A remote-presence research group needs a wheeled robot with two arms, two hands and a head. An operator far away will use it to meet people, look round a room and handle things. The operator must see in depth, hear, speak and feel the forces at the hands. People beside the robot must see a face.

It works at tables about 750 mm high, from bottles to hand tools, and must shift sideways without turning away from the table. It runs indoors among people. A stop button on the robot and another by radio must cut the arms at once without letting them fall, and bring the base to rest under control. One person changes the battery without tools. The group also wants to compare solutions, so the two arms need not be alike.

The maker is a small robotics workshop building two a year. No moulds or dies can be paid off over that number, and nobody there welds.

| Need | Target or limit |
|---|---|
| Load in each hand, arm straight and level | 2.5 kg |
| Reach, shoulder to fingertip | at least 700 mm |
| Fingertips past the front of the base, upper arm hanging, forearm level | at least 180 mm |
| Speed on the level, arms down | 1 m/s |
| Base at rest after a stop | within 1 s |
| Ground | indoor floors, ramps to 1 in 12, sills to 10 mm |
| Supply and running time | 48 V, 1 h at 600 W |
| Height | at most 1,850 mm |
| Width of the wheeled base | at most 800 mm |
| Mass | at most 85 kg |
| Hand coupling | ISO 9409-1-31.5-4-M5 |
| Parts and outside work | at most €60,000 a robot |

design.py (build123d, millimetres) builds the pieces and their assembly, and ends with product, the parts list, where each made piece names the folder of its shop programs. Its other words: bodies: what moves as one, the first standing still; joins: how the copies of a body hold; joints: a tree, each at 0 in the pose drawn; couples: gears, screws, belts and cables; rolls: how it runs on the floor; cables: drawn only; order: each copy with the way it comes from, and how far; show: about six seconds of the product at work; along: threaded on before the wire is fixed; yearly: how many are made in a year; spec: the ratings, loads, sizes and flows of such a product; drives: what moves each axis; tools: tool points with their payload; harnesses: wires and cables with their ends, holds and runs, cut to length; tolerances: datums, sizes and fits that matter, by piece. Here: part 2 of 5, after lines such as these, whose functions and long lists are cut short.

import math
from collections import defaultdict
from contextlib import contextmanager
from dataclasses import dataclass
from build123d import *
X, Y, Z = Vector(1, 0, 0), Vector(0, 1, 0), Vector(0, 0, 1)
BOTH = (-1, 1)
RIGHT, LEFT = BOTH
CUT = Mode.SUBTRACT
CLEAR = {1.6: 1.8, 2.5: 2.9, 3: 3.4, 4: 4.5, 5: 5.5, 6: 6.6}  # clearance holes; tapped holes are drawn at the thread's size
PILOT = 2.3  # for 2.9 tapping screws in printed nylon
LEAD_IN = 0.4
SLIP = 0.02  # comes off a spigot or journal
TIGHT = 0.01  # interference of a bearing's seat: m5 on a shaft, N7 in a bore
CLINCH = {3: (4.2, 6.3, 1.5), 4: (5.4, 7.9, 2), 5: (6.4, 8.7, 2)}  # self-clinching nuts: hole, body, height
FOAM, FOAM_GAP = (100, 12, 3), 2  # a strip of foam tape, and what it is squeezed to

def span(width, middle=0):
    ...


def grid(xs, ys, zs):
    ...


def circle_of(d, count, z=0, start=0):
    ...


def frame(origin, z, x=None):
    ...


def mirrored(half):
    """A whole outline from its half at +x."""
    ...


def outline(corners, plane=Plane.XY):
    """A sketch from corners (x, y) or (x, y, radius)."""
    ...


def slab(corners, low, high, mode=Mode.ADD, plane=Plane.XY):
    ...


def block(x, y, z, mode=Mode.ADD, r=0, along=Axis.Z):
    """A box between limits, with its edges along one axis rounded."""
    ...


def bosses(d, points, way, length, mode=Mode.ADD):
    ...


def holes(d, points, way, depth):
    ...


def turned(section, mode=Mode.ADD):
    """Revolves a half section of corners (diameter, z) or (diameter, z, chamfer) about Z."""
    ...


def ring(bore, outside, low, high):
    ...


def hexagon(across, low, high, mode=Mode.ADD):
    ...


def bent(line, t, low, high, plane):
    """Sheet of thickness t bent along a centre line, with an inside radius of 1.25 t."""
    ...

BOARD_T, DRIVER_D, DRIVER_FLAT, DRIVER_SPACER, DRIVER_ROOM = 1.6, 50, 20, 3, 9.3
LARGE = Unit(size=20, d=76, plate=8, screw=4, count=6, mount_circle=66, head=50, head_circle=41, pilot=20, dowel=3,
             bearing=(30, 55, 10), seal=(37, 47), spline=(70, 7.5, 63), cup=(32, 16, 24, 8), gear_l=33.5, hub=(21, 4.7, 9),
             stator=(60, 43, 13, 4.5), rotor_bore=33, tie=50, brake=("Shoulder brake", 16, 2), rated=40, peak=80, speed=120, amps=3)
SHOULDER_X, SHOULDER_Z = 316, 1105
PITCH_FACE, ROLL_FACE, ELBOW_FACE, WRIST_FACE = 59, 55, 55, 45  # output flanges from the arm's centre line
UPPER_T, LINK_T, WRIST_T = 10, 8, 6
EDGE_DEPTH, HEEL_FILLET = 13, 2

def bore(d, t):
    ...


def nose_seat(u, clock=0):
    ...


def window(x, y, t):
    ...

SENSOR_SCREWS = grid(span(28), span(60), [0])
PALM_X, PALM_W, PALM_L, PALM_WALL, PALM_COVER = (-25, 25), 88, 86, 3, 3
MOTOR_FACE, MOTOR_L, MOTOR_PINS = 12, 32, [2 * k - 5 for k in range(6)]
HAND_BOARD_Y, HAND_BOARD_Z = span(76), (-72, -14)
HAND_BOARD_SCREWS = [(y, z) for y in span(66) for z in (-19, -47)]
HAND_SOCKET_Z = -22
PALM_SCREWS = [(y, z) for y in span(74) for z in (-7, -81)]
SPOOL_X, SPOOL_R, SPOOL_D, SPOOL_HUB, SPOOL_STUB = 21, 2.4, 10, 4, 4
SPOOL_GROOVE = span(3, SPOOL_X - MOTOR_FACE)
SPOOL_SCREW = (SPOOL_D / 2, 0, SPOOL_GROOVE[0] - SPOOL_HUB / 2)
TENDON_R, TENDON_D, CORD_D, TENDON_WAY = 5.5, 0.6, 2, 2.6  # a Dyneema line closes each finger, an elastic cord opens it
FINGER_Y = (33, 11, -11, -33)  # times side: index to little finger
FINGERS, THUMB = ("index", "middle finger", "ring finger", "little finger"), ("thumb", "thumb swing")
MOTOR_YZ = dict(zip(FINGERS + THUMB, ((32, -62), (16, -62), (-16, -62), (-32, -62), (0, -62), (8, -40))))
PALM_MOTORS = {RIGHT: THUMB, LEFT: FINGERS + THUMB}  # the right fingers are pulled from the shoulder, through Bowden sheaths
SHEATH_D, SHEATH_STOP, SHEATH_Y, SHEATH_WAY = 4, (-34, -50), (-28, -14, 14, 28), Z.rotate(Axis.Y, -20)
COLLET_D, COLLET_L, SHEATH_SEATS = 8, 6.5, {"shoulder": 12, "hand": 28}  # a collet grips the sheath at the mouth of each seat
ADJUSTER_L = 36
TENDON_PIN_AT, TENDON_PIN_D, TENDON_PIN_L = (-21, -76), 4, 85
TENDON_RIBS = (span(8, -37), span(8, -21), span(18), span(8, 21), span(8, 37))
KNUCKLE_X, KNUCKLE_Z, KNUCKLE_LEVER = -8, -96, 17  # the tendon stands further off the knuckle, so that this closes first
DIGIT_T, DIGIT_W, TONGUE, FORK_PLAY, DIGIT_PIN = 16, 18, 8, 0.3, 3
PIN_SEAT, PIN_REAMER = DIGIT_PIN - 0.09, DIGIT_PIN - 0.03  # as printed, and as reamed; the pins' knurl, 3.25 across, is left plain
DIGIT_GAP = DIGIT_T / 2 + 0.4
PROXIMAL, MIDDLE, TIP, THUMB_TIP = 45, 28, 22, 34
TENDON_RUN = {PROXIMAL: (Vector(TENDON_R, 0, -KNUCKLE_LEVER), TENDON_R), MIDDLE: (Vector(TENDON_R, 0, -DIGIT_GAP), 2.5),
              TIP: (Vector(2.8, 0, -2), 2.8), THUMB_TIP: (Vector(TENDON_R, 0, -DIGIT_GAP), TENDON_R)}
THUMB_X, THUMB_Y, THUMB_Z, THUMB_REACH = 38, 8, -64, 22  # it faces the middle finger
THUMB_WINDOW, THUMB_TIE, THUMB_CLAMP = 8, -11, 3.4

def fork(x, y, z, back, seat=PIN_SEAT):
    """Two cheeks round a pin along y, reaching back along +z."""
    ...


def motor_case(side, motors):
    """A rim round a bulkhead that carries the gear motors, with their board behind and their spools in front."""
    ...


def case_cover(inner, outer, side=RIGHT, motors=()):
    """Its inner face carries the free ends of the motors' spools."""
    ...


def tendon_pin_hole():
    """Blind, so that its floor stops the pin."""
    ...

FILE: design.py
def make_palm(side):
    with BuildPart() as palm:
        motor_case(side, PALM_MOTORS[side])
        for y in FINGER_Y:
            block(span(DIGIT_T, KNUCKLE_X), span(DIGIT_W, y), (KNUCKLE_Z + DIGIT_GAP, PALM_WALL - PALM_L))
            fork(KNUCKLE_X, y, KNUCKLE_Z, DIGIT_GAP, DIGIT_PIN + FORK_PLAY)
        if side == RIGHT:
            x, z = TENDON_PIN_AT
            for rib in TENDON_RIBS:
                block((PALM_X[0], x + 5.5), rib, (z - 3, HAND_BOARD_Z[0] - 0.4))
            for rib in TENDON_RIBS[1:-1]:  # the outer two stand on the screw bosses
                block((PALM_X[0], x + 5.5), rib, (PALM_WALL - PALM_L, z))
            with Locations(frame((x, 0, z), Y)):
                add(tendon_pin_hole(), mode=CUT)
        holes(TENDON_WAY, grid((KNUCKLE_X - TENDON_R, KNUCKLE_X + KNUCKLE_LEVER), FINGER_Y, [KNUCKLE_Z + DIGIT_GAP]), Z, 5)
        holes(4, SENSOR_SCREWS, -Z, 8)
    return palm.part


def tendon_y(side, digit):
    """A closing tendon leaves its spool on the side toward the middle of the hand."""
    y = MOTOR_YZ[digit][0]
    return side * (y - SPOOL_R if y > 0 else y + SPOOL_R)


def drive_outlets(reach=0):
    return [(SPOOL_X, tendon_y(RIGHT, finger), -PALM_L - reach) for finger in FINGERS]


def make_finger_drive_case():
    """Stands on the right shoulder."""
    seat = SHEATH_SEATS["shoulder"]
    with BuildPart() as case:
        motor_case(RIGHT, FINGERS)
        bosses(COLLET_D + 4, drive_outlets(), -Z, seat)
        holes(SHEATH_D + 0.2, drive_outlets(), -Z, seat)
        holes(COLLET_D, drive_outlets(seat), Z, COLLET_L)
        holes(1.8, drive_outlets(), Z, PALM_WALL)
    return case.part


def make_sheath_collet():
    shank = COLLET_D + 0.08  # its barbs, 8.4 across, are left plain
    with BuildPart() as collet:
        turned([(SHEATH_D + 0.2, -COLLET_L), (shank, -COLLET_L, LEAD_IN), (shank, 0), (5.6, 0), (5.6, 1), (7, 1), (7, 2), (SHEATH_D + 0.2, 2)])
    return collet.part


def make_sheath_adjuster():
    low, high = span(ADJUSTER_L)
    with BuildPart() as adjuster:
        turned([(SHEATH_D + 0.1, low), (6.5, low, 0.5), (6.5, low + 10), (9, low + 10, 1), (9, high - 6, 1), (6.5, high - 6), (6.5, high, 0.5), (SHEATH_D + 0.1, high)])
    return adjuster.part


def make_finger_drive_lid():
    with BuildPart() as lid:
        case_cover(PALM_X[1], PALM_X[1] + PALM_COVER, RIGHT, FINGERS)
    return lid.part


def make_palm_plate(side):
    inner, outer, y = PALM_X[1], PALM_X[1] + PALM_COVER, side * THUMB_Y
    with BuildPart() as plate:
        case_cover(inner, outer, side, PALM_MOTORS[side])
        low, high = span(DIGIT_T + 2 * FORK_PLAY, THUMB_Z)
        for z in (low - 6, high):
            block((outer - 1, THUMB_X), span(DIGIT_T, y), (z, z + 6))
            bosses(DIGIT_T, [(THUMB_X, y, z)], Z, 6)
        slab([(outer - 1, -14), (outer, -14), (THUMB_X - 3, high + 12), (THUMB_X - 3, high + 5), (outer - 1, high + 5)], -y - 7, -y + 7, plane=Plane.XZ)
        holes(PIN_SEAT, [(THUMB_X, y, low - 6)], Z, 30)
        block((inner, outer), span(THUMB_WINDOW, y), (low, THUMB_Z + 3), CUT)
        holes(TENDON_WAY, [(inner, y, THUMB_Z - KNUCKLE_LEVER)], X, PALM_COVER)
    return plate.part


def make_hand_back(side):
    inner, outer = PALM_X[0], PALM_X[0] - PALM_COVER
    with BuildPart() as back:
        case_cover(inner, outer)
        if side == LEFT:  # a fixed finger for switches
            slab([(outer + 1, -4), (outer - 38, -46, 10), (outer - 52, -76, 4), (outer - 42, -84, 4), (outer - 18, -58, 10), (outer + 1, -30)], -26, -12, plane=Plane.XZ)
        else:  # the block that the sheaths end in
            x, z = SHEATH_STOP
            for y in span(42):
                slab([(outer + 1, -80), (outer - 6, -78, 3), (outer - 22, -26, 2), (outer - 9, -21, 2), (outer + 1, -21)], *span(25, y), plane=Plane.XZ)
            holes(SHEATH_D + 0.2, grid([x], SHEATH_Y, [z]), SHEATH_WAY, 40)
            slot = [(x - 1.5, z + 1), (x - 1.5, z - 12), (x + 2, z - 24), (inner, z - 24), (inner, z + 1)]  # the tendon's way; its back follows the block's slope
            for y in SHEATH_Y:
                holes(COLLET_D, [Vector(x, y, z) + SHEATH_WAY * (SHEATH_SEATS["hand"] - COLLET_L)], SHEATH_WAY, 20)
                slab(slot, *span(2.4, -y), CUT, Plane.XZ)
        block((outer, inner), span(15), span(16, HAND_SOCKET_Z), CUT)
        block((inner - 1, inner), span(60), span(20, HAND_SOCKET_Z), CUT)  # clears the board's coil
    return back.part


def make_segment(length, tip=False):
    """A finger segment hanging from its pin: a tongue with a tendon groove above, a fork or a fingertip below."""
    end = -length if tip else DIGIT_GAP - length
    entry, leaves = TENDON_RUN[length]
    run = Vector(leaves, 0, end) - entry
    with BuildPart() as segment:
        block(span(DIGIT_T), span(DIGIT_W), (end, -DIGIT_GAP), r=5 if tip else 3)
        if tip:
            fillet(segment.faces().sort_by(Axis.Z)[0].edges(), 4.9)
        else:
            fork(0, 0, -length, DIGIT_GAP + 2)
        block(span(DIGIT_T), span(TONGUE), (-DIGIT_GAP, 0))
        bosses(DIGIT_T, [(0, -TONGUE / 2, 0)], Y, TONGUE)
        block((-DIGIT_T / 2, 0), span(TONGUE), (0, DIGIT_T / 2))
        block((-DIGIT_T / 2, -4), span(TONGUE), (0, DIGIT_GAP))  # the heel that stops it straight
        block(span(DIGIT_T), span(TENDON_WAY), span(2 * DIGIT_GAP), CUT)
        bosses(2 * TENDON_R - TENDON_WAY, [(0, -TENDON_WAY / 2, 0)], Y, TENDON_WAY)
        if length == TIP:  # a web across the groove keeps the tendon near the pin
            block((0, DIGIT_T / 2), span(TENDON_WAY), (-DIGIT_GAP, entry.Z))
            block((0, DIGIT_T / 2), span(TENDON_WAY), (entry.Z, DIGIT_GAP), CUT)
        holes(DIGIT_PIN + FORK_PLAY, [(0, -TONGUE / 2, 0)], Y, TONGUE)
        holes(TENDON_WAY, [(-TENDON_R, 0, -DIGIT_GAP)], -Z, length)
        holes(2 if length < THUMB_TIP else TENDON_WAY, [entry + run * (max(1 - DIGIT_GAP - entry.Z, 0) / run.Z)], run, length)
        if length == PROXIMAL:
            block((TENDON_R, DIGIT_T), span(1.6), (-KNUCKLE_LEVER, -DIGIT_GAP), CUT)
    return segment.part


def make_thumb_base():
    """Swings about x at its origin; its fork hangs below, as a segment's does."""
    with BuildPart() as base:
        block(span(DIGIT_T), span(DIGIT_W), (DIGIT_GAP - THUMB_REACH, 0))
        bosses(DIGIT_W, [(-DIGIT_T / 2, 0, 0)], X, DIGIT_T)
        fork(0, 0, -THUMB_REACH, DIGIT_GAP)
        holes(DIGIT_PIN + FORK_PLAY, [(-DIGIT_T / 2, 0, 0)], X, DIGIT_T)
        block((0, KNUCKLE_LEVER + 3.5), span(10), (DIGIT_GAP - THUMB_REACH, -DIGIT_W / 2), r=3)  # the horn gives the thumb a finger's lever
        holes(TENDON_WAY, [(KNUCKLE_LEVER, 0, 0)], -Z, THUMB_REACH)
        holes(1.8, [(0, -DIGIT_W / 2, THUMB_TIE)], Y, DIGIT_W)  # one swing tendon is knotted here
        holes(PILOT, [(THUMB_CLAMP, -DIGIT_W / 2, THUMB_TIE)], Y, DIGIT_W)  # the other is drawn tight under a screw's head
        slab(mirrored([(5, DIGIT_GAP - THUMB_REACH), (5, -1), (DIGIT_W, 4), (DIGIT_W, DIGIT_W)]), *span(TENDON_WAY, -TENDON_R), CUT, Plane.YZ)
    return base.part


def make_finger_motor():
    """12 mm gear motor with an encoder; six pins at its back are soldered into the hand board."""
    with BuildPart() as motor:
        block(span(12), span(10), (-9, 0))
        block(span(12), span(10), (-MOTOR_L, -9), r=3)
        bosses(4, [(0, 0, 0)], Z, 0.7)
        bosses(0.6, grid(MOTOR_PINS, [0], [-MOTOR_L]), -Z, 3)
        holes(3.05, [(0, 0, 0.7)], -Z, 5.7)
        holes(1.6, grid(span(9), [0], [0]), -Z, 2.2)
    return motor.part


def make_finger_motor_shaft():
    with BuildPart() as shaft:
        ring(0, 3, -5, 10)
        block((1, 2), span(3), (2, 10), CUT)
    return shaft.part


def make_spool():
    (low, high), core, end = SPOOL_GROOVE, 2 * SPOOL_R - TENDON_D, PALM_X[1] + 1.7 - MOTOR_FACE
    with BuildPart() as spool:
        turned([(0, 10.2), (3.05, 10.2), (3.05, low - SPOOL_HUB), (SPOOL_D, low - SPOOL_HUB), (SPOOL_D, low), (core, low), (core, high), (SPOOL_D, high),
                (SPOOL_D, high + 1), (SPOOL_STUB, high + 1), (SPOOL_STUB, end, 0.3), (0, end)])
        holes(2.5, [SPOOL_SCREW], -X, SPOOL_D / 2)
        holes(1, [(-3.4, 0, high)], Z, 1)  # the tendon is tied through it
    return spool.part


def make_hand_board(side):
    """Seen from the back of the hand: x along the hand's -y, y along its z."""
    with BuildPart() as board:
        block(HAND_BOARD_Y, HAND_BOARD_Z, (0, BOARD_T))
        holes(3.2, [(y, z, 0) for y, z in HAND_BOARD_SCREWS], Z, BOARD_T)
        holes(0.8, [(-side * y, z + pin, 0) for y, z in MOTOR_YZ.values() for pin in MOTOR_PINS], Z, BOARD_T)
    return board.part


# ---------------------------------------------------------------- mecanum wheels, about z with the outer side up

WHEEL_R, WHEEL_X, WHEEL_Y = 101.5, 310, 220
ROLLERS, ROLLER_D, ROLLER_END_D, ROLLER_L, ROLLER_PLAY, ROLLER_SLEEVE = 12, 28, 19, 78, 0.3, 6.35
ROLLER_RING = WHEEL_R - ROLLER_D / 2
HUB_L, HUB_D, HUB_PILOT, HUB_CIRCLE, HUB_FLOOR = 72, 58, 36, 47.6, -5
WHEEL_SHEET, WHEEL_DISC_D, TAB_W = 3, 162, 11
AXLE_HEX = 12.7  # 1/2 inch hexagon
HUB_HEX = AXLE_HEX + 0.1  # broached over size, so that any bought shaft slides in; the end screw clamps the hub
AXLE_BEARING = (28.575, 8, 31.1, 1.6)  # FR8 with hexagon bore: seat, width, flange, flange thickness


def make_wheel_plate(hand):
    level, lug = (HUB_L + WHEEL_SHEET) / 2, (ROLLER_L + WHEEL_SHEET) / 2 / math.sqrt(2)
    with BuildPart() as tab:
        bent([(hand * 12, level), (hand * (2 * lug - level), level), (hand * (lug + 4), lug - 4)], WHEEL_SHEET, *span(TAB_W, ROLLER_RING), Plane.YZ)
        rim = ROLLER_RING + TAB_W / 2
        slab([(76, 0), (rim, hand * 5), (rim, hand * 16), (76, hand * 16)], *span(WHEEL_SHEET, level))
        holes(4.3, [(ROLLER_RING, hand * (lug - 3), lug - 3)], Vector(0, hand, 1), 8)
    with BuildPart() as plate:
        ring(HUB_PILOT + 0.2, WHEEL_DISC_D, *span(WHEEL_SHEET, level))
        with PolarLocations(0, ROLLERS):
            add(tab.part)
        holes(CLEAR[4], circle_of(HUB_CIRCLE, 6, HUB_L / 2), Z, WHEEL_SHEET)
        holes(30, circle_of(108, 6, HUB_L / 2, 30), Z, WHEEL_SHEET)
    return plate.part


def make_roller():
    half, bore = ROLLER_L / 2 - ROLLER_PLAY, ROLLER_SLEEVE / 2 + 0.05
    with BuildPart() as roller:
        with BuildSketch(Plane.XZ):
            with BuildLine():
                Polyline((ROLLER_END_D / 2, 1 - half), (5, -half), (bore, -half), (bore, half), (5, half), (ROLLER_END_D / 2, half - 1))
                ThreePointArc((ROLLER_END_D / 2, half - 1), (ROLLER_D / 2, 0), (ROLLER_END_D / 2, 1 - half))
            make_face()
        revolve(axis=Axis.Z)
    return roller.part


def make_wheel_hub():
    face, end = HUB_L / 2, HUB_L / 2 + WHEEL_SHEET
    with BuildPart() as hub:
        turned([(0, -end), (HUB_PILOT, -end, LEAD_IN), (HUB_PILOT, -face), (HUB_D, -face, LEAD_IN), (HUB_D, face, LEAD_IN), (HUB_PILOT, face),
                (HUB_PILOT, end, LEAD_IN), (32, end), (32, HUB_FLOOR), (0, HUB_FLOOR)])
        hexagon(HUB_HEX, -end, HUB_FLOOR, CUT)
        holes(4, circle_of(HUB_CIRCLE, 6, face), -Z, EDGE_DEPTH)
        holes(4, circle_of(HUB_CIRCLE, 6, -face), Z, EDGE_DEPTH)
    return hub.part


def make_axle_bearing(outer):
    seat, width, flange, lip = AXLE_BEARING
    with BuildPart() as bearing:
        if outer:
            turned([(21.1, 0), (seat, 0, 0.3), (seat, width - lip), (flange, width - lip), (flange, width), (21.1, width), (23.1, width / 2)])
        else:
            turned([(0, 0), (21, 0), (23, width / 2), (21, width), (0, width)])
            hexagon(AXLE_HEX, 0, width, CUT)
    return bearing.part


# ---------------------------------------------------------------- base and tower, in the robot's x and y

BASE_Z, BASE_T, BASE_ROOM, BASE_HALF = 50, 6, 100, (262, WHEEL_Y + 45)
SKID_T, SKID_GAP, SKID_BACK, SKID_BAY = 4, 15, -172, (186, -250)  # sheet, height off the floor, rear edge, and the bay between its feet
FLOOR_Z = BASE_Z + BASE_T
DECK_Z = FLOOR_Z + BASE_ROOM
DECK_TOP = DECK_Z + BASE_T
MOTOR_PLATE_X, BEARING_PLATE_X, CORNER_W = 200, 250, 88  # inner faces of the wheel plates
CORNER_ROW = {MOTOR_PLATE_X: span(72), BEARING_PLATE_X: span(78)}  # where a driver passes the struts
CORNER_COVER_T, CORNER_COVER_ROW = 2, (-28, 0, 28)
AXLE_END = WHEEL_X - MOTOR_PLATE_X + HUB_FLOOR - 0.5
GEAR_MOTOR_D, GEAR_MOTOR_L, GEAR_MOTOR_CIRCLE, GEAR_MOTOR_PILOT, GEAR_MOTOR_LEAD = 62, 170, 52, 40, 115
BATTERY, BATTERY_Y = (420, 170, 90), 25  # against the arms' reach it lies as far back as still slides out between the wheels
STRAP_X, STRAP_W, STRAP_T, STRAP_FOOT = 130, 25, 2, 102
GLIDE, GLIDE_Y, BATTERY_PAD = (400, 19, 0.5), span(136), 2.6  # slick tape under the battery; what the foam on its end stops is squeezed to
STRAP_Z, END_STOP_SCREWS = GLIDE[2] + BATTERY[2] + 0.5, grid([BATTERY[0] / 2 + 20], span(50), [STRAP_T])
STRAP_SCREWS = grid(span(2 * STRAP_X), span(2 * STRAP_FOOT, BATTERY_Y), [0])
END_STOP_NUTS = [(side * x, y + BATTERY_Y, 0) for side in BOTH for x, y, _ in END_STOP_SCREWS]
DECK_BAY = 170  # how far the deck reaches between the wheels
CONTROLLER, CONTROLLER_AT = (110, 80, 32), (85, 10)
BREAKER, BREAKER_AT = (46, 60, 46), (0, -110)
CROWN_Z, CROWN_T = 762, 10
STRUT_TOPS, STRUT_RUN = ((102, 80), (50, 100)), (148, 120)  # one corner's pair; how far the feet stand out
STRUT, STRUT_WALL, PLUG_L, PLUG_BOLT = 20, 2, 45, 32
PLUG_BAR = STRUT - 2 * STRUT_WALL
PLUG = PLUG_BAR - 0.3  # milled down from square bar, so that it enters the tube's raw bore
BRACE_L, BRACE_WALL, BRACES_AT = 36, 2.5, (68, 300, 560)  # sleeves that join the struts of a pair
STRUT_RISE = CROWN_Z - DECK_TOP
STRUT_L = math.hypot(*STRUT_RUN, STRUT_RISE)
STRUT_LEAN = math.degrees(math.acos(STRUT_RISE / STRUT_L))
DRUM_D, DRUM_BORE, DRUM_CIRCLE, DRUM_H, WAIST_DISC_T = 136, 108, 122, (20, 38), 6
WAIST_Z = CROWN_Z + CROWN_T + sum(DRUM_H) + WAIST_DISC_T
WAIST_POST_D, WAIST_POST_L, WAIST_POSTS = 8, sum(DRUM_H) + WAIST_DISC_T, grid(span(164), span(196), [0])
BOX_X, BOX_Y, BOX_Z, BOX_T = span(180), (-52, 58), (497, 668), 2
BOX_SCREWS = grid(span(90), [BOX_Y[0]], (BOX_Z[0] + 13, BOX_Z[1] - 13))
BOX_GLANDS, BOX_GROMMET = (10, 55), (35, 28, 42, 2.2)  # cable holes in its floor, along x; hole, bore, flange, lip
BOX_INLETS = [(-6, 3, BOX_Z[1])] + grid(BOX_GLANDS, [4], [BOX_Z[0] + BOX_T])
HANGER_D, HANGER_Y = 24, (-32, 38)
SAFETY_UNIT, SAFETY_UNIT_Z = (130, 56, 70), 580
ROUTER, ROUTER_Z = (130, 86, 44), 580
AERIAL_FOOT, AERIAL_AT, AERIAL_STALK = (24, 24, 14), (30, 621), 70  # the router's second aerial, on the box's left side
EAR, EAR_T = 8, 3  # bought boxes have a screw this far beyond each end


def corner_screws(z, ends=BOTH):
    """At the front (-1), the rear (1) or both."""
    return [(sx * (x + LINK_T / 2), sy * WHEEL_Y + y, z) for sx in BOTH for sy in ends for x, row in CORNER_ROW.items() for y in row]


def strut_ends():
    return [(Vector(sx * (x + STRUT_RUN[0]), sy * (y + STRUT_RUN[1]), DECK_TOP), Vector(sx * x, sy * y, CROWN_Z)) for sx in BOTH for sy in BOTH for x, y in STRUT_TOPS]


def ears(size, at=(0, 0), z=0):
    return grid(span(size[0] + 2 * EAR, at[0]), [at[1]], [z])


def make_base_plate():
    with BuildPart() as plate:
        block(span(2 * (BEARING_PLATE_X + LINK_T) + 4), span(2 * BASE_HALF[1]), (0, BASE_T), r=4)
        for x in span(200):
            window(span(150, x), span(110, -180), BASE_T)
        window(span(190), span(110, BATTERY_Y), BASE_T)
        holes(CLEAR[5], corner_screws(0), Z, BASE_T)
        holes(5, STRAP_SCREWS, Z, BASE_T)
        holes(CLINCH[5][0], END_STOP_NUTS, Z, BASE_T)
    return plate.part


def make_skid():
    """Hangs from the base plate's underside, and catches the robot before it tips forward."""
    x, y = BEARING_PLATE_X + LINK_T + 2, SKID_T / 2 - WHEEL_Y - WHEEL_R
    with BuildPart() as skid:
        bent([(SKID_BACK, -SKID_T / 2), (y, -SKID_T / 2), (y, SKID_GAP - BASE_Z)], SKID_T, *span(2 * x), Plane.YZ)
        block(span(2 * SKID_BAY[0]), (SKID_BAY[1], 0), (-SKID_T, 0), CUT, r=7)
        holes(CLEAR[5], corner_screws(0, [-1]), -Z, SKID_T)
    return skid.part


def make_deck():
    x, y = BASE_HALF
    with BuildPart() as deck:
        slab(mirrored([(115, -DECK_BAY, 20), (175, -y, 10), (x + 4, -y, 4), (x + 4, y, 4), (175, y, 10), (115, DECK_BAY, 20)]), 0, BASE_T)
        for side in BOTH:
            window(span(64, side * 202), span(200), BASE_T)
            window(span(100, side * 100), span(60, -95), BASE_T)
        window(span(290), span(50, 110), BASE_T)
        holes(CLEAR[5], corner_screws(0), Z, BASE_T)
        holes(4, ears(BREAKER, BREAKER_AT) + [p for side in BOTH for p in ears(CONTROLLER, (side * CONTROLLER_AT[0], CONTROLLER_AT[1]))], Z, BASE_T)
        with Locations(*[frame((foot.X, foot.Y, 0), -Z) for foot, _ in strut_ends()]):
            CounterSinkHole(CLEAR[6] / 2, 6.72, BASE_T, counter_sink_angle=90)
    return deck.part


def make_corner_plate(for_motor):
    """About the wheel's axis, y up."""
    low, high, row = FLOOR_Z - WHEEL_R, DECK_Z - WHEEL_R, CORNER_ROW[MOTOR_PLATE_X if for_motor else BEARING_PLATE_X]
    with BuildPart() as plate:
        block(span(CORNER_W), (low, high), (0, LINK_T))
        bore(GEAR_MOTOR_PILOT if for_motor else AXLE_BEARING[0] - TIGHT, LINK_T)
        if for_motor:
            holes(CLEAR[5], circle_of(GEAR_MOTOR_CIRCLE, 4, 0, 45), Z, LINK_T)
        holes(5, grid(row, [low], [LINK_T / 2]), Y, EDGE_DEPTH)
        holes(5, grid(row, [high], [LINK_T / 2]), -Y, EDGE_DEPTH)
        for side in BOTH:
            holes(4, grid([side * CORNER_W / 2], [(low + high) / 2 + y for y in CORNER_COVER_ROW], [LINK_T / 2]), X * -side, 8)
    return plate.part


CORNER_COVER_SCREWS = grid(span(BEARING_PLATE_X - MOTOR_PLATE_X), CORNER_COVER_ROW, [CORNER_COVER_T])


def make_corner_cover():
    """Closes the gap between a wheel's two plates, and braces them."""
    with BuildPart() as cover:
        block(span(BEARING_PLATE_X + LINK_T - MOTOR_PLATE_X + 2), span(BASE_ROOM - 2), (0, CORNER_COVER_T), r=2)
        holes(CLEAR[4], CORNER_COVER_SCREWS, -Z, CORNER_COVER_T)
        holes(12, [(0, CORNER_COVER_ROW[0], 0)], Z, CORNER_COVER_T)
    return cover.part


def make_wheel_motor():
    with BuildPart() as motor:
        turned([(0, -GEAR_MOTOR_L), (52, -GEAR_MOTOR_L, 2), (52, -135), (57, -135), (57, -62), (GEAR_MOTOR_D, -62, 1), (GEAR_MOTOR_D, 0, 1),
                (GEAR_MOTOR_PILOT - SLIP, 0), (GEAR_MOTOR_PILOT - SLIP, 3, LEAD_IN), (15.05, 3), (15.05, -30), (0, -30)])
        holes(5, circle_of(GEAR_MOTOR_CIRCLE, 4, 0, 45), -Z, 10)
        bosses(14, [(0, 26, -GEAR_MOTOR_LEAD)], Y, 10)
    return motor.part


def make_wheel_shaft():
    shoulder = BEARING_PLATE_X + LINK_T + AXLE_BEARING[3] - AXLE_BEARING[1] - MOTOR_PLATE_X
    with BuildPart() as shaft:
        ring(0, 15, -30, shoulder)
        hexagon(AXLE_HEX - 0.04, shoulder, AXLE_END)  # ordered f8 across flats: it slips into the outer bearing, and is close enough to load it
        holes(6, [(0, 0, AXLE_END)], -Z, 18)
    return shaft.part


SOCKETS = {"SB50": (36, 16.5, 15), "XT60": (16, 8.6, 8), "Mini-Fit 2x4": (18.4, 10, 9), "Mini-Fit 2x6": (26.8, 10, 9), "Mini-Fit 2x7": (31, 10, 9), "Micro-Fit 2x1": (4.4, 7.3, 6),
           "Micro-Fit 2x2": (7.3, 7.3, 6), "Micro-Fit 2x3": (10.3, 7.3, 6), "Micro-Fit 2x4": (13.3, 7.3, 6), "USB-A": (12.5, 5, 12), "USB-C": (8.6, 2.8, 6.5), "RJ45": (12, 8.5, 13), "JST PH 2": (6.2, 4.9, 4.5),
           "SMA": (8.4, 8.4, 4)}
# Sockets of the bought boxes: kind, middle of the mouth, way out, way along the row
PORTS = {
    "Battery": {"out": ("SB50", (0, -BATTERY[1] / 2, 40), -Y, X)},
    "Breaker": {"in": ("XT60", (0, -BREAKER[1] / 2, 18), -Y, X), "out": ("XT60", (0, BREAKER[1] / 2, 36), Y, X)},
    "Wheel controller": {"front": ("Mini-Fit 2x6", (0, -CONTROLLER[1] / 2, 18), -Y, X), "rear": ("Mini-Fit 2x6", (0, CONTROLLER[1] / 2, 18), Y, X),
                         "in": ("Mini-Fit 2x4", (-38, CONTROLLER[1] / 2, 18), Y, X), "on": ("Mini-Fit 2x4", (38, CONTROLLER[1] / 2, 18), Y, X)},
    "Safety unit": {"in": ("XT60", (BOX_GLANDS[1], -SAFETY_UNIT[1] / 2, 52), -Y, X), "wheels": ("Mini-Fit 2x4", (BOX_GLANDS[0], -SAFETY_UNIT[1] / 2, 52), -Y, X),
                    "torso": ("Mini-Fit 2x7", (-6, SAFETY_UNIT[1] / 2, 52), Y, X)},
    "Router": {"lan": ("RJ45", (ROUTER[0] / 2, 24, 22), X, Y), "aerial": ("SMA", (AERIAL_AT[1] - ROUTER_Z, ROUTER[1] / 2, 22), Y, X)},
    "Aerial": {},
    "Computer": {"power": ("Micro-Fit 2x2", (-100, -50, 45), -X, Y), "can": ("Micro-Fit 2x4", (-100, -20, 45), -X, Y), "lan": ("RJ45", (-100, 40, 30), -X, Y),
                 "display": ("USB-C", (-5, 70, 66), Z, X), "camera": ("USB-A", (-55, 70, 66), Z, X), "speaker": ("JST PH 2", (-30, -60, 66), Z, X)},
    "Converter": {"in": ("Micro-Fit 2x1", (22, -10, 11), X, Y), "out": ("Micro-Fit 2x2", (22, 8, 11), X, Y)},
    "Radio stop": {"out": ("Micro-Fit 2x3", (0, 25, 20), Y, X)},
    "Neck servo": {"in": ("Micro-Fit 2x2", (25, 16.75, -30), Y, X), "on": ("Micro-Fit 2x2", (25, -16.75, -30), -Y, X)},
    "Display": {"usb": ("USB-C", (0, -60, -14), -Z, X), "right": ("JST PH 2", (-25, 0, -14), -Z, X), "left": ("JST PH 2", (25, 0, -14), -Z, X)},
    "Stereo camera": {"usb": ("USB-C", (-48, 13, 6), Y, X)},
}
PORTS["Tilt servo"] = PORTS["Neck servo"]


def sockets(unit):
    for kind, at, out, row in PORTS[unit].values():
        with Locations(frame(at, out, row)):
            wide, high, deep = SOCKETS[kind]
            Box(wide, high, deep, align=(Align.CENTER, Align.CENTER, Align.MAX), mode=CUT)
            Box(0.7 * wide, 0.7, deep, align=(Align.CENTER, Align.CENTER, Align.MAX))  # contacts


def make_cased_unit(unit, size, fins=0):
    """A bought box standing on z = 0, with a screw ear at each end."""
    with BuildPart() as case:
        block(span(size[0]), span(size[1]), (0, size[2]), r=3)
        block(span(size[0] + 3.5 * EAR), span(20), (0, EAR_T), r=4)
        holes(CLEAR[4], ears(size), Z, EAR_T)
        if fins:
            with Locations((0, 0, size[2])), GridLocations((size[0] - 8) / fins, 0, fins, 1):
                Box(3, size[1], 10, mode=CUT)
        if unit == "Breaker":
            block(span(10), span(36), (size[2], size[2] + 10), r=4)
        if unit == "Router":
            bosses(9, [(45, 36, size[2])], Z, 78)  # the aerial stands behind the right arm's swing
            bosses(7, [(45, 36, size[2] + 73)], Vector(1, 0, 0.1), 115)
        if unit == "Aerial":
            bosses(9, [(0, 0, 0)], Z, AERIAL_STALK + 5)
            bosses(7, [(0, 0, AERIAL_STALK)], Vector(0, 1, -0.07), 120)
        sockets(unit)
    return case.part


def make_battery():
    """Its handle and its own charging socket face out between the left wheels, so it is charged where it lies."""
    end = BATTERY[0] / 2
    with BuildPart() as battery:
        block(span(BATTERY[0]), span(BATTERY[1]), (0, BATTERY[2]), r=5, along=Axis.X)
        chamfer(battery.faces().filter_by(Axis.X).edges(), 3)
        block((end - 20, end + 38), span(104), (60, 74), r=12)
        block((end, end + 28), span(84), (60, 74), CUT, r=5)
        bosses(24, [(end, -68, 52)], X, 2)
        holes(16, [(end + 2, -68, 52)], -X, 16)  # XLR, three pins
        bosses(2.4, [(end - 14, y - 68, z + 52) for y, z, _ in circle_of(8, 3)], X, 12)
        sockets("Battery")
    return battery.part


def make_glide_strip():
    with BuildPart() as strip:
        block(span(GLIDE[0]), span(GLIDE[1]), (0, GLIDE[2]))
    return strip.part


def make_battery_strap():
    y, z = (BATTERY[1] + STRAP_T) / 2 + 1, STRAP_Z + STRAP_T / 2
    with BuildPart() as strap:
        bent(mirrored([(STRAP_FOOT + 10, STRAP_T / 2), (y, STRAP_T / 2), (y, z)]), STRAP_T, *span(STRAP_W), Plane.YZ)
        holes(CLEAR[5], grid([0], span(2 * STRAP_FOOT), [0]), Z, STRAP_T)
    return strap.part


def make_battery_stop():
    """With two thumb screws out and its plug pulled, the battery slides from under its straps, which only guide it."""
    x = (BATTERY[0] + STRAP_T) / 2 + BATTERY_PAD
    with BuildPart() as stop:
        bent([(x + 28, STRAP_T / 2), (x, STRAP_T / 2), (x, 35)], STRAP_T, *span(FOAM[0] + 4), Plane.XZ)
        holes(CLEAR[5], END_STOP_SCREWS, -Z, STRAP_T)
    return stop.part


def mitre(z, keep):
    split(bisect_by=Plane((0, 0, z), z_dir=Z.rotate(Axis.Y, STRUT_LEAN)), keep=keep)


def make_strut():
    with BuildPart() as strut:
        block(span(STRUT), span(STRUT), (-10, STRUT_L + 10), r=1)
        block(span(STRUT - 2 * STRUT_WALL), span(STRUT - 2 * STRUT_WALL), (-10, STRUT_L + 10), CUT)
        mitre(0, Keep.TOP)
        mitre(STRUT_L, Keep.BOTTOM)
        holes(CLEAR[5], grid([0], [-STRUT / 2], (PLUG_BOLT, STRUT_L - PLUG_BOLT)), Y, STRUT)
    return strut.part


def make_strut_plug():
    with BuildPart() as plug:
        block(span(PLUG), span(PLUG), (-10, PLUG_L))
        mitre(0, Keep.TOP)
        holes(6, [(0, 0, 0)], Z.rotate(Axis.Y, STRUT_LEAN), 14)
        holes(5, [(0, -PLUG / 2, PLUG_BOLT)], Y, PLUG)
    return plug.part


def strut_frame(foot, top):
    up = (top - foot).normalized()
    return frame(foot, up, Z - up * up.Z)


def next_strut(outer, inner):
    """Where the inner strut of a pair stands, seen along the outer one."""
    x, y, _ = (strut_frame(*outer).inverse() * Pos(inner[0])).position
    return x, y


def make_strut_brace():
    x, y = next_strut(*strut_ends()[:2])
    with BuildPart() as brace:
        slab([(-3, 0), (3, 0), (x + 3, y), (x - 3, y)], *span(BRACE_L))
        for a, b in ((0, 0), (x, y)):
            block(span(STRUT + 2 * BRACE_WALL, a), span(STRUT + 2 * BRACE_WALL, b), span(BRACE_L), r=3)
            block(span(STRUT + 0.3, a), span(STRUT + 0.3, b), span(BRACE_L), CUT, r=1)
        with Locations(frame((x / 2, y / 2, 0), (y, -x, 0))):
            Cylinder(6, STRUT, mode=CUT)
    return brace.part


def make_waist_post():
    with BuildPart() as post:
        ring(0, WAIST_POST_D, 0, WAIST_POST_L)
        holes(4, [(0, 0, 0), (0, 0, WAIST_POST_L - 11)], Z, 11)
    return post.part


def make_crown():
    with BuildPart() as crown:
        slab(mirrored([(96, -116, 8), (119, -93, 8), (119, 93, 8), (96, 116, 8)]), 0, CROWN_T)
        window(span(76), span(32, 3), CROWN_T)
        for side in BOTH:
            window(span(24, side * 92), span(100), CROWN_T)
        holes(CLEAR[6], [(top.X, top.Y, 0) for _, top in strut_ends()] + grid([0], HANGER_Y, [0]), Z, CROWN_T)
        holes(6, circle_of(DRUM_CIRCLE, 6), Z, CROWN_T)
        holes(CLEAR[4], WAIST_POSTS, Z, CROWN_T)
    return crown.part


def make_waist_drum(height):
    with BuildPart() as drum:
        turned([(DRUM_BORE, 0), (DRUM_D, 0, 1), (DRUM_D, height, 1), (DRUM_BORE, height)])
        holes(CLEAR[6], circle_of(DRUM_CIRCLE, 6), Z, height)
    return drum.part


def make_waist_disc():
    with BuildPart() as disc:
        block(span(170), span(170), (0, WAIST_DISC_T), r=14)
        holes(DRUM_BORE, [(0, 0, 0)], Z, WAIST_DISC_T)
        holes(CLEAR[6], circle_of(DRUM_CIRCLE, 6), Z, WAIST_DISC_T)
    return disc.part


def make_box_hanger():
    length = CROWN_Z - BOX_Z[1]
    with BuildPart() as hanger:
        ring(0, HANGER_D, 0, length)
        holes(6, [(0, 0, 0), (0, 0, length - 14)], Z, 14)
    return hanger.part


def make_box_body():
    (front, back), (low, high) = [(a + BOX_T / 2, b - BOX_T / 2) for a, b in (BOX_Y, BOX_Z)]
    with BuildPart() as body:
        bent([(front, low + 19), (front, low), (back, low), (back, high), (front, high), (front, high - 19)], BOX_T, *BOX_X, Plane.YZ)
        holes(CLEAR[6], grid([0], HANGER_Y, [BOX_Z[1]]), -Z, BOX_T)
        holes(BOX_GROMMET[0], BOX_INLETS, -Z, BOX_T)
        holes(CLINCH[3][0], BOX_SCREWS, Y, BOX_T)
        holes(CLINCH[4][0], ears(SAFETY_UNIT, (0, BOX_Y[1]), SAFETY_UNIT_Z), -Y, BOX_T)
    return body.part


BOX_SIDE = BOX_X[1] + 3 + BOX_T
ROUTER_SCREWS = grid([-BOX_SIDE], [3], span(ROUTER[0] + 2 * EAR, ROUTER_Z))
AERIAL_SCREWS = grid([BOX_SIDE], span(AERIAL_FOOT[0] + 2 * EAR, AERIAL_AT[0]), [AERIAL_AT[1]])


def make_box_cover():
    x = BOX_SIDE - BOX_T / 2
    with BuildPart() as cover:
        bent(mirrored([(x, BOX_Y[1]), (x, BOX_Y[0] - BOX_T / 2)]), BOX_T, *BOX_Z, Plane.XY)
        holes(CLEAR[3], BOX_SCREWS, -Y, BOX_T)
        holes(CLINCH[4][0], ROUTER_SCREWS, X, BOX_T)
        holes(CLINCH[4][0], AERIAL_SCREWS, -X, BOX_T)
    return cover.part


# ---------------------------------------------------------------- torso
# Upright plates and the covers on them are drawn as seen from the front: x across, y the height over the floor, z toward the viewer.

TORSO_T, FRAME_Y = 8, 116  # plate thickness, inner faces of the two frames
FRAME_FACE = FRAME_Y + TORSO_T
WAIST_HALF, WAIST_TOP, CHEEK_TOP = (160, 165), WAIST_Z + TORSO_T, 902
CHEEK_X = WAIST_HALF[0] - TORSO_T
CHEEK_ROW, FRAME_FEET, CHEEK_SCREW_Z = (-150, 0, 150), (-138, -78, 78, 138), 872
RIB_X, RIB_TOP, RIB_HUB = (222, 260), 1250, (238, 1125)
EAVE_T, EAVE_KNEE, EAVE_END = 3, 2, (42, -31)
EAVE_Y, EAVE_SCREWS = (70, 114), grid([13.5], (80, 104), [0])  # under the right shoulder bar, behind the raised arm
CLEAT_AT, CLEAT_SCREWS = (141, -140), grid((-5, 12), [0], [0])  # pale wedges on the shelf
SHELF_Z, SHELF_T, SHELF_HALF, SHELF_WINDOW = 990, 6, (194, 178), (-176, -96)
NECK_DECK_Z, NECK_DECK_T, NECK_DECK_HALF = 1210, 6, 212
BEAM, BEAM_SCREWS = 22, (-170, 170)
SHOULDER_PLATE_X = SHOULDER_X - PITCH_FACE - 1
SHOULDER_PLATE_ROW = (-38, -12, 42)
CHEST_T = 3
CHEST_SCREWS = grid(span(160), [NECK_DECK_Z - BEAM / 2], [0]) + grid(span(462), [1030], [0])
BELLY_T, BELLY_LOW, BELLY_SCREWS = 2, 886, (-140, 0, 140)
BELLY_NUTS = grid(BELLY_SCREWS, [SHELF_Z - BELLY_T], [SHELF_HALF[1] - 16])
RIM_SCREWS = ((234, 968), (196, 918))
POWER_BOARD, POWER_BOARD_AT = (92, 122), (-137, 1084)
POWER_BOARD_SCREWS = grid(span(82), span(112), [0])
POWER_SOCKETS = {  # on the back of the board: reference, kind, place of pin 1, nets
    "feed": ("J1", "Mini-Fit 2x7", (-24, -35), ["DRIVE", "GND", "ALWAYS", "GND", "DRIVE", "GND", "TEST1", "STOP1", "TEST2", "STOP2", "RESET", "ENABLE", "BASE_H", "BASE_L"]),
    "right arm": ("J2", "2x2", (-24, 13), ["ARM_R", "GND", "RIGHT_H", "RIGHT_L"]),
    "left arm": ("J3", "2x2", (22, 13), ["ARM_L", "GND", "LEFT_H", "LEFT_L"]),
    "finger drive": ("J4", "2x2", (6, 36), ["FINGERS", "GND", "RIGHT_H", "RIGHT_L"]),
    "converter": ("J5", "2x1", (-26, -9), ["COMPUTER", "GND"]),
    "neck": ("J6", "2x2", (8, 13), ["NECK", "GND", "NECK_H", "NECK_L"]),
    "stop button": ("J7", "2x3", (21, -9), ["ARMED1", "STOP1", "ARMED2", "STOP2", "TEST1", "RESET"]),
    "radio stop": ("J8", "Mini-Fit 2x3", (-11, 13), ["+12V", "GND", "READY1", "ARMED1", "TEST2", "ARMED2"]),
    "fan": ("J9", "JST XH 2", (26, -33), ["+12V", "GND"]),
    "computer": ("J10", "2x4", (-8, -9), ["RIGHT_H", "RIGHT_L", "LEFT_H", "LEFT_L", "BASE_H", "BASE_L", "NECK_H", "NECK_L"]),
}
CONVERTER, CONVERTER_AT = (44, 44, 26), (-150, 1174)
RADIO_STOP, RADIO_STOP_AT = (70, 50, 46), (-150, -80)
FINGER_DRIVE_AT = (-104, 50)
COMPUTER, COMPUTER_AT = (200, 190, 66), (30, 0)
FAN, FAN_T, FAN_AT, FAN_HOLES = 80, 25, (156, 1086), 71.5
FAN_INLET, FAN_GROMMET = (FAN_AT[0], FAN_AT[1] + 49), (12, 8, 16, 2)

CHEST_NUTS = ears(CONVERTER, CONVERTER_AT) + grid(span(FAN_HOLES, FAN_AT[0]), span(FAN_HOLES, FAN_AT[1]), [0])
VENT, VENT_DEPTH = (108, 120), 34
VENT_SCREWS = grid(span(94, FAN_AT[0]), span(106, FAN_AT[1]), [0])
STOP_AT, STOP_TOP, STOP_DEPTH = 150, 1266, 58
STOP_SCREWS = grid(span(84, STOP_AT), (1158, 1180), [0])
RESET_AT = (STOP_AT + 50, 1202, 24)  # on the housing's outer side
SPEAKER_D, SPEAKER_AT = 50, (0, 1158)
STERNUM_DEPTH = 62
STERNUM_SCREWS = grid(span(84), [1014], [0]) + grid(span(124), [1140], [0])
CHEST_PIECE_SCREWS = grid(span(50), [1030], [0]) + grid(span(80), [1128], [0])
NECK_Y = 0  # over the waist
NECK_WINDOW = (NECK_Y + 10, NECK_Y + 63)
COLLAR_SCREWS = grid(span(88), [NECK_Y], [0])
COLLAR_LAND = 1.5  # the slope ends on an upright rim
WING_SCREWS = ((66, -104), (88, -104))


def both_sides(points):
    return [(side * x, y, 0) for side in BOTH for x, y in points]


def make_waist_plate():
    with BuildPart() as plate:
        block(span(2 * WAIST_HALF[0]), span(2 * WAIST_HALF[1]), (0, TORSO_T), r=2)
        holes(DRUM_BORE - 8, [(0, 0, 0)], Z, TORSO_T)
        for side in BOTH:
            window(span(48, side * 112), span(170), TORSO_T)
        holes(CLEAR[6], circle_of(DRUM_CIRCLE, 6), Z, TORSO_T)
        holes(CLEAR[5], grid(FRAME_FEET, span(FRAME_Y + FRAME_FACE), [0]), Z, TORSO_T)
        holes(CLEAR[4], grid(span(CHEEK_X + WAIST_HALF[0]), CHEEK_ROW, [0]) + WAIST_POSTS, Z, TORSO_T)
    return plate.part


def make_waist_cheek():
    with BuildPart() as cheek:
        slab(mirrored([(WAIST_HALF[1], WAIST_TOP), (WAIST_HALF[1], CHEEK_TOP, 3), (FRAME_FACE + 1, CHEEK_TOP, 3), (FRAME_FACE + 1, 880),
                       (FRAME_Y - 1, 880), (FRAME_Y - 1, CHEEK_TOP, 3)]), 0, TORSO_T)
        window(span(180), span(22, 878), TORSO_T)
        holes(CLEAR[5], grid(span(FRAME_Y + FRAME_FACE), [CHEEK_SCREW_Z], [0]), Z, TORSO_T)
        holes(4, grid(CHEEK_ROW, [WAIST_TOP], [TORSO_T / 2]), Y, 11)
    return cheek.part


def make_torso_frame():
    inner, outer = RIB_X
    middle = [TORSO_T / 2]
    with BuildPart() as rib:
        slab(mirrored([(66, 862, 6), (66, WAIST_TOP), (90, WAIST_TOP), (90, 862, 6), (126, 862, 6), (126, WAIST_TOP), (CHEEK_X, WAIST_TOP), (CHEEK_X, 881),
                       (WAIST_HALF[0] + 2, 881), (outer, 925, 95), (outer, RIB_TOP, 6), (inner, RIB_TOP, 6), (inner, NECK_DECK_Z, 6)]), 0, TORSO_T)
        slab(mirrored([(inner, SHELF_Z, 12), (inner, NECK_DECK_Z - BEAM, 12)]), 0, TORSO_T, CUT)
        slab(mirrored([(120, 888, 20), (190, 925, 40), (214, SHELF_Z - BEAM, 6)]), 0, TORSO_T, CUT)
        bosses(43, both_sides([RIB_HUB]), Z, TORSO_T)
        holes(CLEAR[5], both_sides([(SHOULDER_PLATE_X - LINK_T / 2, SHOULDER_Z + z) for z in SHOULDER_PLATE_ROW]), Z, TORSO_T)
        holes(CLEAR[3], both_sides(RIM_SCREWS), Z, TORSO_T)
        holes(6, both_sides([RIB_HUB]), Z, TORSO_T)
        holes(4, CHEST_SCREWS, Z, TORSO_T)
        holes(5, grid(FRAME_FEET, [WAIST_TOP], middle), Y, EDGE_DEPTH)
        holes(4, grid(BEAM_SCREWS, (SHELF_Z, NECK_DECK_Z), middle) + grid(span(inner + outer), [RIB_TOP], middle), -Y, EDGE_DEPTH)
        for side in BOTH:
            holes(5, grid([side * CHEEK_X], [CHEEK_SCREW_Z], middle), X * -side, EDGE_DEPTH)
    return rib.part


def make_rib_hub():
    with BuildPart() as hub:
        turned([(CLEAR[6], 0), (26, 0), (26, 9, 1.5), (14, 9), (14, 4), (CLEAR[6], 4)])
    return hub.part


def make_shoulder_bar():
    with BuildPart() as bar:
        block(span(RIB_X[1] - RIB_X[0]), span(2 * FRAME_FACE + 8), (0, BASE_T), r=5)
        window(span(16), span(190), BASE_T)
        holes(CLEAR[4], grid([0], span(FRAME_Y + FRAME_FACE), [0]), Z, BASE_T)
        holes(4, EAVE_SCREWS, Z, BASE_T)
    return bar.part


def make_shoulder_eave():
    """Slopes out over the right shoulder, and keeps the sheaths out of the gap there."""
    with BuildPart() as eave:
        bent([(26, EAVE_T / 2), (-EAVE_KNEE, EAVE_T / 2), (-EAVE_END[0], EAVE_END[1])], EAVE_T, -EAVE_Y[1], -EAVE_Y[0], Plane.XZ)
        holes(CLEAR[4], EAVE_SCREWS, Z, EAVE_T)
    return eave.part


def cleat_screws(z):
    return level(both_sides([(CLEAT_AT[0] + x, CLEAT_AT[1]) for x, *_ in CLEAT_SCREWS]), z)


def make_shelf_cleat():
    with BuildPart() as cleat:
        slab([(-26, 0), (26, 0), (26, 5, 2), (6, 25, 5), (-26, 3, 2)], *span(12), plane=Plane.XZ)
        holes(PILOT, CLEAT_SCREWS, Z, 9)
    return cleat.part


def make_shoulder_plate():
    with BuildPart() as plate:
        block(span(2 * FRAME_Y), span(98), (0, LINK_T))
        nose_seat(LARGE, 90)
        for side in BOTH:
            window(span(44, side * 72), span(60), LINK_T)
            holes(5, grid([side * FRAME_Y], SHOULDER_PLATE_ROW, [LINK_T / 2]), X * -side, EDGE_DEPTH)
    return plate.part


def make_shelf():
    x, y = SHELF_HALF
    with BuildPart() as shelf:
        block(span(2 * x), span(2 * y), (0, SHELF_T), r=4)
        window(SHELF_WINDOW, span(180), SHELF_T)
        window(span(160, COMPUTER_AT[0]), span(150), SHELF_T)
        holes(CLEAR[4], grid(BEAM_SCREWS, span(FRAME_Y + FRAME_FACE), [0]) + grid(BELLY_SCREWS, span(2 * y - 32), [0]), Z, SHELF_T)
        holes(4, ears(COMPUTER, COMPUTER_AT), Z, SHELF_T)
        holes(CLEAR[3], cleat_screws(0), Z, SHELF_T)
    return shelf.part


def make_belly_panel():
    face, top = SHELF_HALF[1] - 2, SHELF_Z - BELLY_T / 2
    with BuildPart() as panel:
        bent([(top, face - 22), (top, face), (BELLY_LOW, face), (BELLY_LOW - 24, face - 24)], BELLY_T, *span(2 * SHELF_HALF[0]), Plane.YZ)
        slab(mirrored([(CHEEK_X - 2, 850), (CHEEK_X - 2, 904), (SHELF_HALF[0], 945, 70), (SHELF_HALF[0], SHELF_Z)]), 100, 200, Mode.INTERSECT)
        holes(CLINCH[4][0], BELLY_NUTS, Y, BELLY_T)
    return panel.part


def make_belly_rim(side):
    """The pale cheek that sweeps from the rib forward to the belly panel."""
    def section(z, inner, outer, wall):
        corners = [(WAIST_HALF[0] + 1 + wall, 894 + wall), (outer - wall, 926 + wall / 2, 58), (outer - wall, SHELF_Z - 2 - wall),
                   (inner + wall, SHELF_Z - 2 - wall), (inner + wall, 942 - wall / 2, 50), (WAIST_HALF[0] + 1 + wall, 910 - wall)]
        return outline([(side * c[0], *c[1:]) for c in corners], Plane.XY.offset(z))

    with BuildPart() as rim:
        loft([section(0, 204, 254, 0), section(36, 204, 238, 0)])
        loft([section(-1, 204, 254, 3), section(33, 204, 239, 3)], mode=CUT)
        points = [(side * x, y, 0) for x, y in RIM_SCREWS]
        bosses(7, points, Z, 34)
        holes(PILOT, points, Z, 10)
        slab([(side * x, y) for x, y in ((200, 975), (245, 949), (245, 951), (200, 977))], 35, 36, CUT)  # seam
    return rim.part


def make_chest_plate():
    x, y = POWER_BOARD_AT
    with BuildPart() as plate:
        slab(mirrored([(238, 1000, 5), (238, 1042, 5), (213, 1060, 5), (213, NECK_DECK_Z - 2, 5)]), 0, CHEST_T)
        window(span(72, x), span(104, y), CHEST_T)
        window(span(50), (1040, 1120), CHEST_T)
        window(span(40, STOP_AT), (1156, 1182), CHEST_T)
        window(span(22, CONVERTER_AT[0] + 50), (1154, 1188), CHEST_T)
        for across in range(-30, 31, 10):  # the fan's guard
            block(span(7, FAN_AT[0] + across), span(round(2 * math.sqrt((FAN / 2 - 3) ** 2 - across ** 2)), FAN_AT[1]), (0, CHEST_T), CUT, r=3)
        holes(FAN_GROMMET[0], [(*FAN_INLET, 0)], Z, CHEST_T)
        holes(CLEAR[4], CHEST_SCREWS, Z, CHEST_T)
        holes(CLEAR[3], VENT_SCREWS + STOP_SCREWS + STERNUM_SCREWS, Z, CHEST_T)
        holes(3, [(x + a, y + b, 0) for a, b, _ in POWER_BOARD_SCREWS] + grid(span(SPEAKER_D + 10), [SPEAKER_AT[1]], [0]), Z, CHEST_T)
        holes(CLINCH[4][0], CHEST_NUTS, Z, CHEST_T)
    return plate.part


def make_power_board():
    with BuildPart() as board:
        block(span(POWER_BOARD[0]), span(POWER_BOARD[1]), (0, BOARD_T))
        holes(3.2, POWER_BOARD_SCREWS, Z, BOARD_T)
    return board.part


def make_sternum():
    with BuildPart() as sternum:
        for wall, mode in ((0, Mode.ADD), (2.5, CUT)):
            rows = ((-wall, 54, 76, 1214), (STERNUM_DEPTH - wall, 46, 68, 1160))
            loft([outline(mirrored([(low - wall, 1002 + wall, 5), (wide - wall, 1146, 5), (wide - 6 - wall, top - 1.4 * wall, 5)]), Plane.XY.offset(z))
                  for z, low, wide, top in rows], mode=mode)
        bosses(8, STERNUM_SCREWS, Z, STERNUM_DEPTH - 1)
        holes(PILOT, STERNUM_SCREWS, Z, 10)
        holes(CLEAR[3], CHEST_PIECE_SCREWS, Z, STERNUM_DEPTH)
        block(span(124), (1149, 1154), (STERNUM_DEPTH - 1, STERNUM_DEPTH + 7), r=2)  # rib over the chest piece
        for y in (1170, 1178, 1186):  # sound slots
            block(span(70), span(2.5, y), (15, STERNUM_DEPTH), CUT)
    return sternum.part


def make_chest_piece():
    with BuildPart() as piece:
        slab(mirrored([(40, 1012, 3), (60.5, 1146, 3)]), 0, 9)
        chamfer(piece.faces().sort_by(Axis.Z)[-1].edges(), 2)
        slab(mirrored([(37, 1015, 3), (57, 1143, 3)]), 0, 6.5, CUT)
        bosses(8, CHEST_PIECE_SCREWS, Z, 7)
        holes(PILOT, CHEST_PIECE_SCREWS, Z, 7.6)
    return piece.part


def make_vent_cover():
    x, y = FAN_AT
    with BuildPart() as cover:
        block(span(VENT[0], x), span(VENT[1], y), (0, VENT_DEPTH), r=5)
        chamfer(cover.faces().sort_by(Axis.Z)[-1].edges(), 1.5)
        block(span(VENT[0] - 5, x), span(VENT[1] - 5, y), (0, VENT_DEPTH - 2.5), CUT, r=3)
        bosses(10, VENT_SCREWS, Z, VENT_DEPTH - 2)
        holes(PILOT, VENT_SCREWS, Z, 10)
        with BuildSketch(Plane.XY.offset(VENT_DEPTH)):
            with Locations((x, y)), GridLocations(17, 24, 5, 4):
                SlotOverall(27, 4.5, rotation=-45)
        extrude(amount=-3, mode=CUT)
    return cover.part


def make_fan():
    with BuildPart() as fan:
        block(span(FAN), span(FAN), (0, FAN_T), r=4)
        holes(FAN - 4, [(0, 0, 0)], Z, FAN_T)
        ring(0, 32, 1, FAN_T - 1)
        with Locations((0, 0, FAN_T / 2)), PolarLocations(26.5, 7):
            Box(24, 16, 1, rotation=(40, 0, 0))
        holes(CLEAR[4], grid(span(FAN_HOLES), span(FAN_HOLES), [0]), Z, FAN_T)
    return fan.part


def make_speaker():
    with BuildPart() as speaker:
        turned([(0, 0), (SPEAKER_D, 0), (SPEAKER_D, 20), (SPEAKER_D - 5, 20), (16, 14), (0, 17)])
        block(span(SPEAKER_D + 20), span(12), (0, EAR_T), r=4)
        holes(CLEAR[3], grid(span(SPEAKER_D + 10), [0], [0]), Z, EAR_T)
    return speaker.part


def make_stop_housing():
    with BuildPart() as housing:
        for wall, mode in ((0, Mode.ADD), (3, CUT)):
            half = [(50 - wall, 1150 + wall, 4), (50 - wall, 1236, 30), (42 - wall, STOP_TOP - wall, 6)]
            slab([(STOP_AT + c[0], *c[1:]) for c in mirrored(half)], 0, STOP_DEPTH - wall, mode)
            if not wall:
                fillet(housing.faces().sort_by(Axis.Z)[-1].edges(), 3.5)
        bosses(11, STOP_SCREWS, Z, STOP_DEPTH - 2)
        holes(PILOT, STOP_SCREWS, Z, 10)
        holes(22.3, [(STOP_AT, STOP_TOP, STOP_DEPTH / 2)], -Y, 3)  # IEC 60947-5-1 panel hole
        holes(12.2, [RESET_AT], -X, 3)
    return housing.part


def make_stop_button():
    with BuildPart() as button:
        turned([(0, -42), (20, -42), (20, -14), (22, -14), (22, 0), (56, 0), (56, 3), (30, 3), (30, 12), (52, 12), (52, 27, 6), (0, 27)])
    return button.part


def make_reset_button():
    with BuildPart() as button:
        turned([(0, -18), (10, -18), (10, -12), (12, -12), (12, 0), (14, 0), (14, 1.5, 0.5), (0, 1.5)])
    return button.part


def make_reset_nut():
    with BuildPart() as nut:
        hexagon(14, 0, 3)
        holes(12, [(0, 0, 0)], Z, 3)
    return nut.part


def make_neck_deck():
    with BuildPart() as deck:
        block(span(2 * NECK_DECK_HALF), span(2 * FRAME_FACE), (0, NECK_DECK_T), r=4)
        x, y = FINGER_DRIVE_AT
        window((-192, -76), (-46, -8), NECK_DECK_T)
        window(span(44, x + HAND_SOCKET_Z), span(50, y), NECK_DECK_T)
        holes(CLEAR[3], [(x + b, y + a, 0) for a, b in PALM_SCREWS], Z, NECK_DECK_T)
        window((76, 192), (-90, 100), NECK_DECK_T)
        window(span(100), (-100, NECK_Y - 68), NECK_DECK_T)
        for side in BOTH:
            window(span(22, side * 34), NECK_WINDOW, NECK_DECK_T)
        holes(CLEAR[4], grid(BEAM_SCREWS, span(FRAME_Y + FRAME_FACE), [0]), Z, NECK_DECK_T)
        holes(CLEAR[3], COLLAR_SCREWS + both_sides(WING_SCREWS) + [(y, NECK_Y + x, 0) for x, y, _ in SERVO_BACK], Z, NECK_DECK_T)
        holes(4, ears(RADIO_STOP, RADIO_STOP_AT), Z, NECK_DECK_T)
    return deck.part


def make_collar():
    with BuildPart() as collar:
        for wall, mode in ((0, Mode.ADD), (2.5, CUT)):
            rows = ((-wall if wall else COLLAR_LAND, 62, -62), (18, 50, -44), (42 + wall, 40, -30))
            sections = [outline(mirrored([(half - wall, NECK_Y + front + wall, 26 - wall), (half - wall, NECK_Y + 8 + wall)]), Plane.XY.offset(z)) for z, half, front in rows]
            loft(sections, mode=mode)
            if not wall:
                extrude(sections[0], amount=COLLAR_LAND, dir=-Z)
        for side in BOTH:
            block((side * 39, side * 54.5), span(10, NECK_Y), (0, 9))
        holes(PILOT, COLLAR_SCREWS, Z, 9)
    return collar.part


def make_collar_wing(side):
    with BuildPart() as wing:
        slab([(side * x, *rest) for x, *rest in ((44, 0), (98, 0), (98, 34, 3), (44, 8, 3))], 92, 116, plane=Plane.XZ)
        holes(PILOT, [(side * x, y, 0) for x, y in WING_SCREWS], Z, 9)
    return wing.part


# ---------------------------------------------------------------- neck and head, about the pan axis

SERVO_X, SERVO_W, SERVO_H, HORN_T, HORN_CIRCLE = (-14, 45), 33.5, 44, 4, 20
SERVO_BACK = grid((0, 36), span(22), [-SERVO_H])
SERVO_END = grid([SERVO_X[1]], span(16), span(24, -SERVO_H / 2))
PAN_Z = NECK_DECK_Z + NECK_DECK_T + SERVO_H
NECK_PLATE_T, NECK_HALF = 5, 60
TILT_Z = PAN_Z + HORN_T + NECK_PLATE_T + SERVO_X[1]
HEAD_YOKE_T, HEAD_YOKE_TOP = 3, 1341
CAMERA, CAMERA_Y, CAMERA_BASE = (124, 26, 26), -72, 63  # under the chin, from where it sees the hands past the chest
CAMERA_SCREWS = grid(span(40), [CAMERA_Y], [HEAD_YOKE_TOP])
STEM_SCREWS = grid(span(18), (-6, 16), [HEAD_YOKE_TOP])
HEAD_Z, HEAD_WALL, FACE_Y, SEAM_Y = 1506, 3, -70, -18
FACE_ROWS = ((FACE_Y, 67, 122, 3.8), (-58, 76, 130, 3.2), (-40, 83, 135, 2.8), (SEAM_Y, 86, 137, 2.6))  # y, half width, half height, fullness
SKULL_ROWS = ((SEAM_Y, 86, 137, 2.6), (20, 84, 133, 2.5), (55, 72, 114, 2.3), (82, 52, 82, 2.1), (98, 24, 38, 2))
SHELL_SCREWS = grid(span(138), [SEAM_Y], span(120, HEAD_Z))
SCREEN, DISPLAY, DISPLAY_Z = (106, 186), (112, 194, 8), 1502
CLAMP_SCREWS = grid(span(122), [FACE_Y + HEAD_WALL + DISPLAY[2] + FOAM_GAP], span(70, DISPLAY_Z))
EAR_X, EAR_Y, EAR_D = 87, 12, 46


def make_neck_servo(brake=False):
    with BuildPart() as servo:
        block(SERVO_X, span(SERVO_W), (-SERVO_H, 0), r=4)
        holes(10.05, [(0, 0, 0)], -Z, 10)
        if brake:
            bosses(28, [(18, 0, -SERVO_H)], -Z, 5)
        holes(3, SERVO_BACK, Z, 8)
        holes(3, SERVO_END, -X, 7)
        sockets("Neck servo")
    return servo.part


def make_servo_horn():
    with BuildPart() as horn:
        turned([(0, -10), (10, -10), (10, 0.3), (26, 0.3), (26, HORN_T), (0, HORN_T)])
        holes(3, circle_of(HORN_CIRCLE, 4, 0, 45), Z, HORN_T)
    return horn.part


def make_neck_plate():
    with BuildPart() as plate:
        block(span(2 * NECK_HALF), span(48), (0, NECK_PLATE_T), r=8)
        holes(CLEAR[3], circle_of(HORN_CIRCLE, 4, 0, 45) + both_sides([(NECK_HALF + z, y) for _, y, z in SERVO_END]), Z, NECK_PLATE_T)
    return plate.part


def make_neck_block():
    """Stands opposite the tilt servo."""
    with BuildPart() as post:
        block(SERVO_X, span(30), (-SERVO_H, 0))
        holes(3, SERVO_END, -X, 9)
        holes(5, [(0, 0, 0)], -Z, 14)
    return post.part


def make_neck_sleeve():
    length = HORN_T + HEAD_YOKE_T + 0.5
    with BuildPart() as sleeve:
        turned([(CLEAR[5], 0), (9.9, 0, LEAD_IN), (9.9, length), (16, length), (16, length + 4, LEAD_IN), (CLEAR[5], length + 4)])
    return sleeve.part
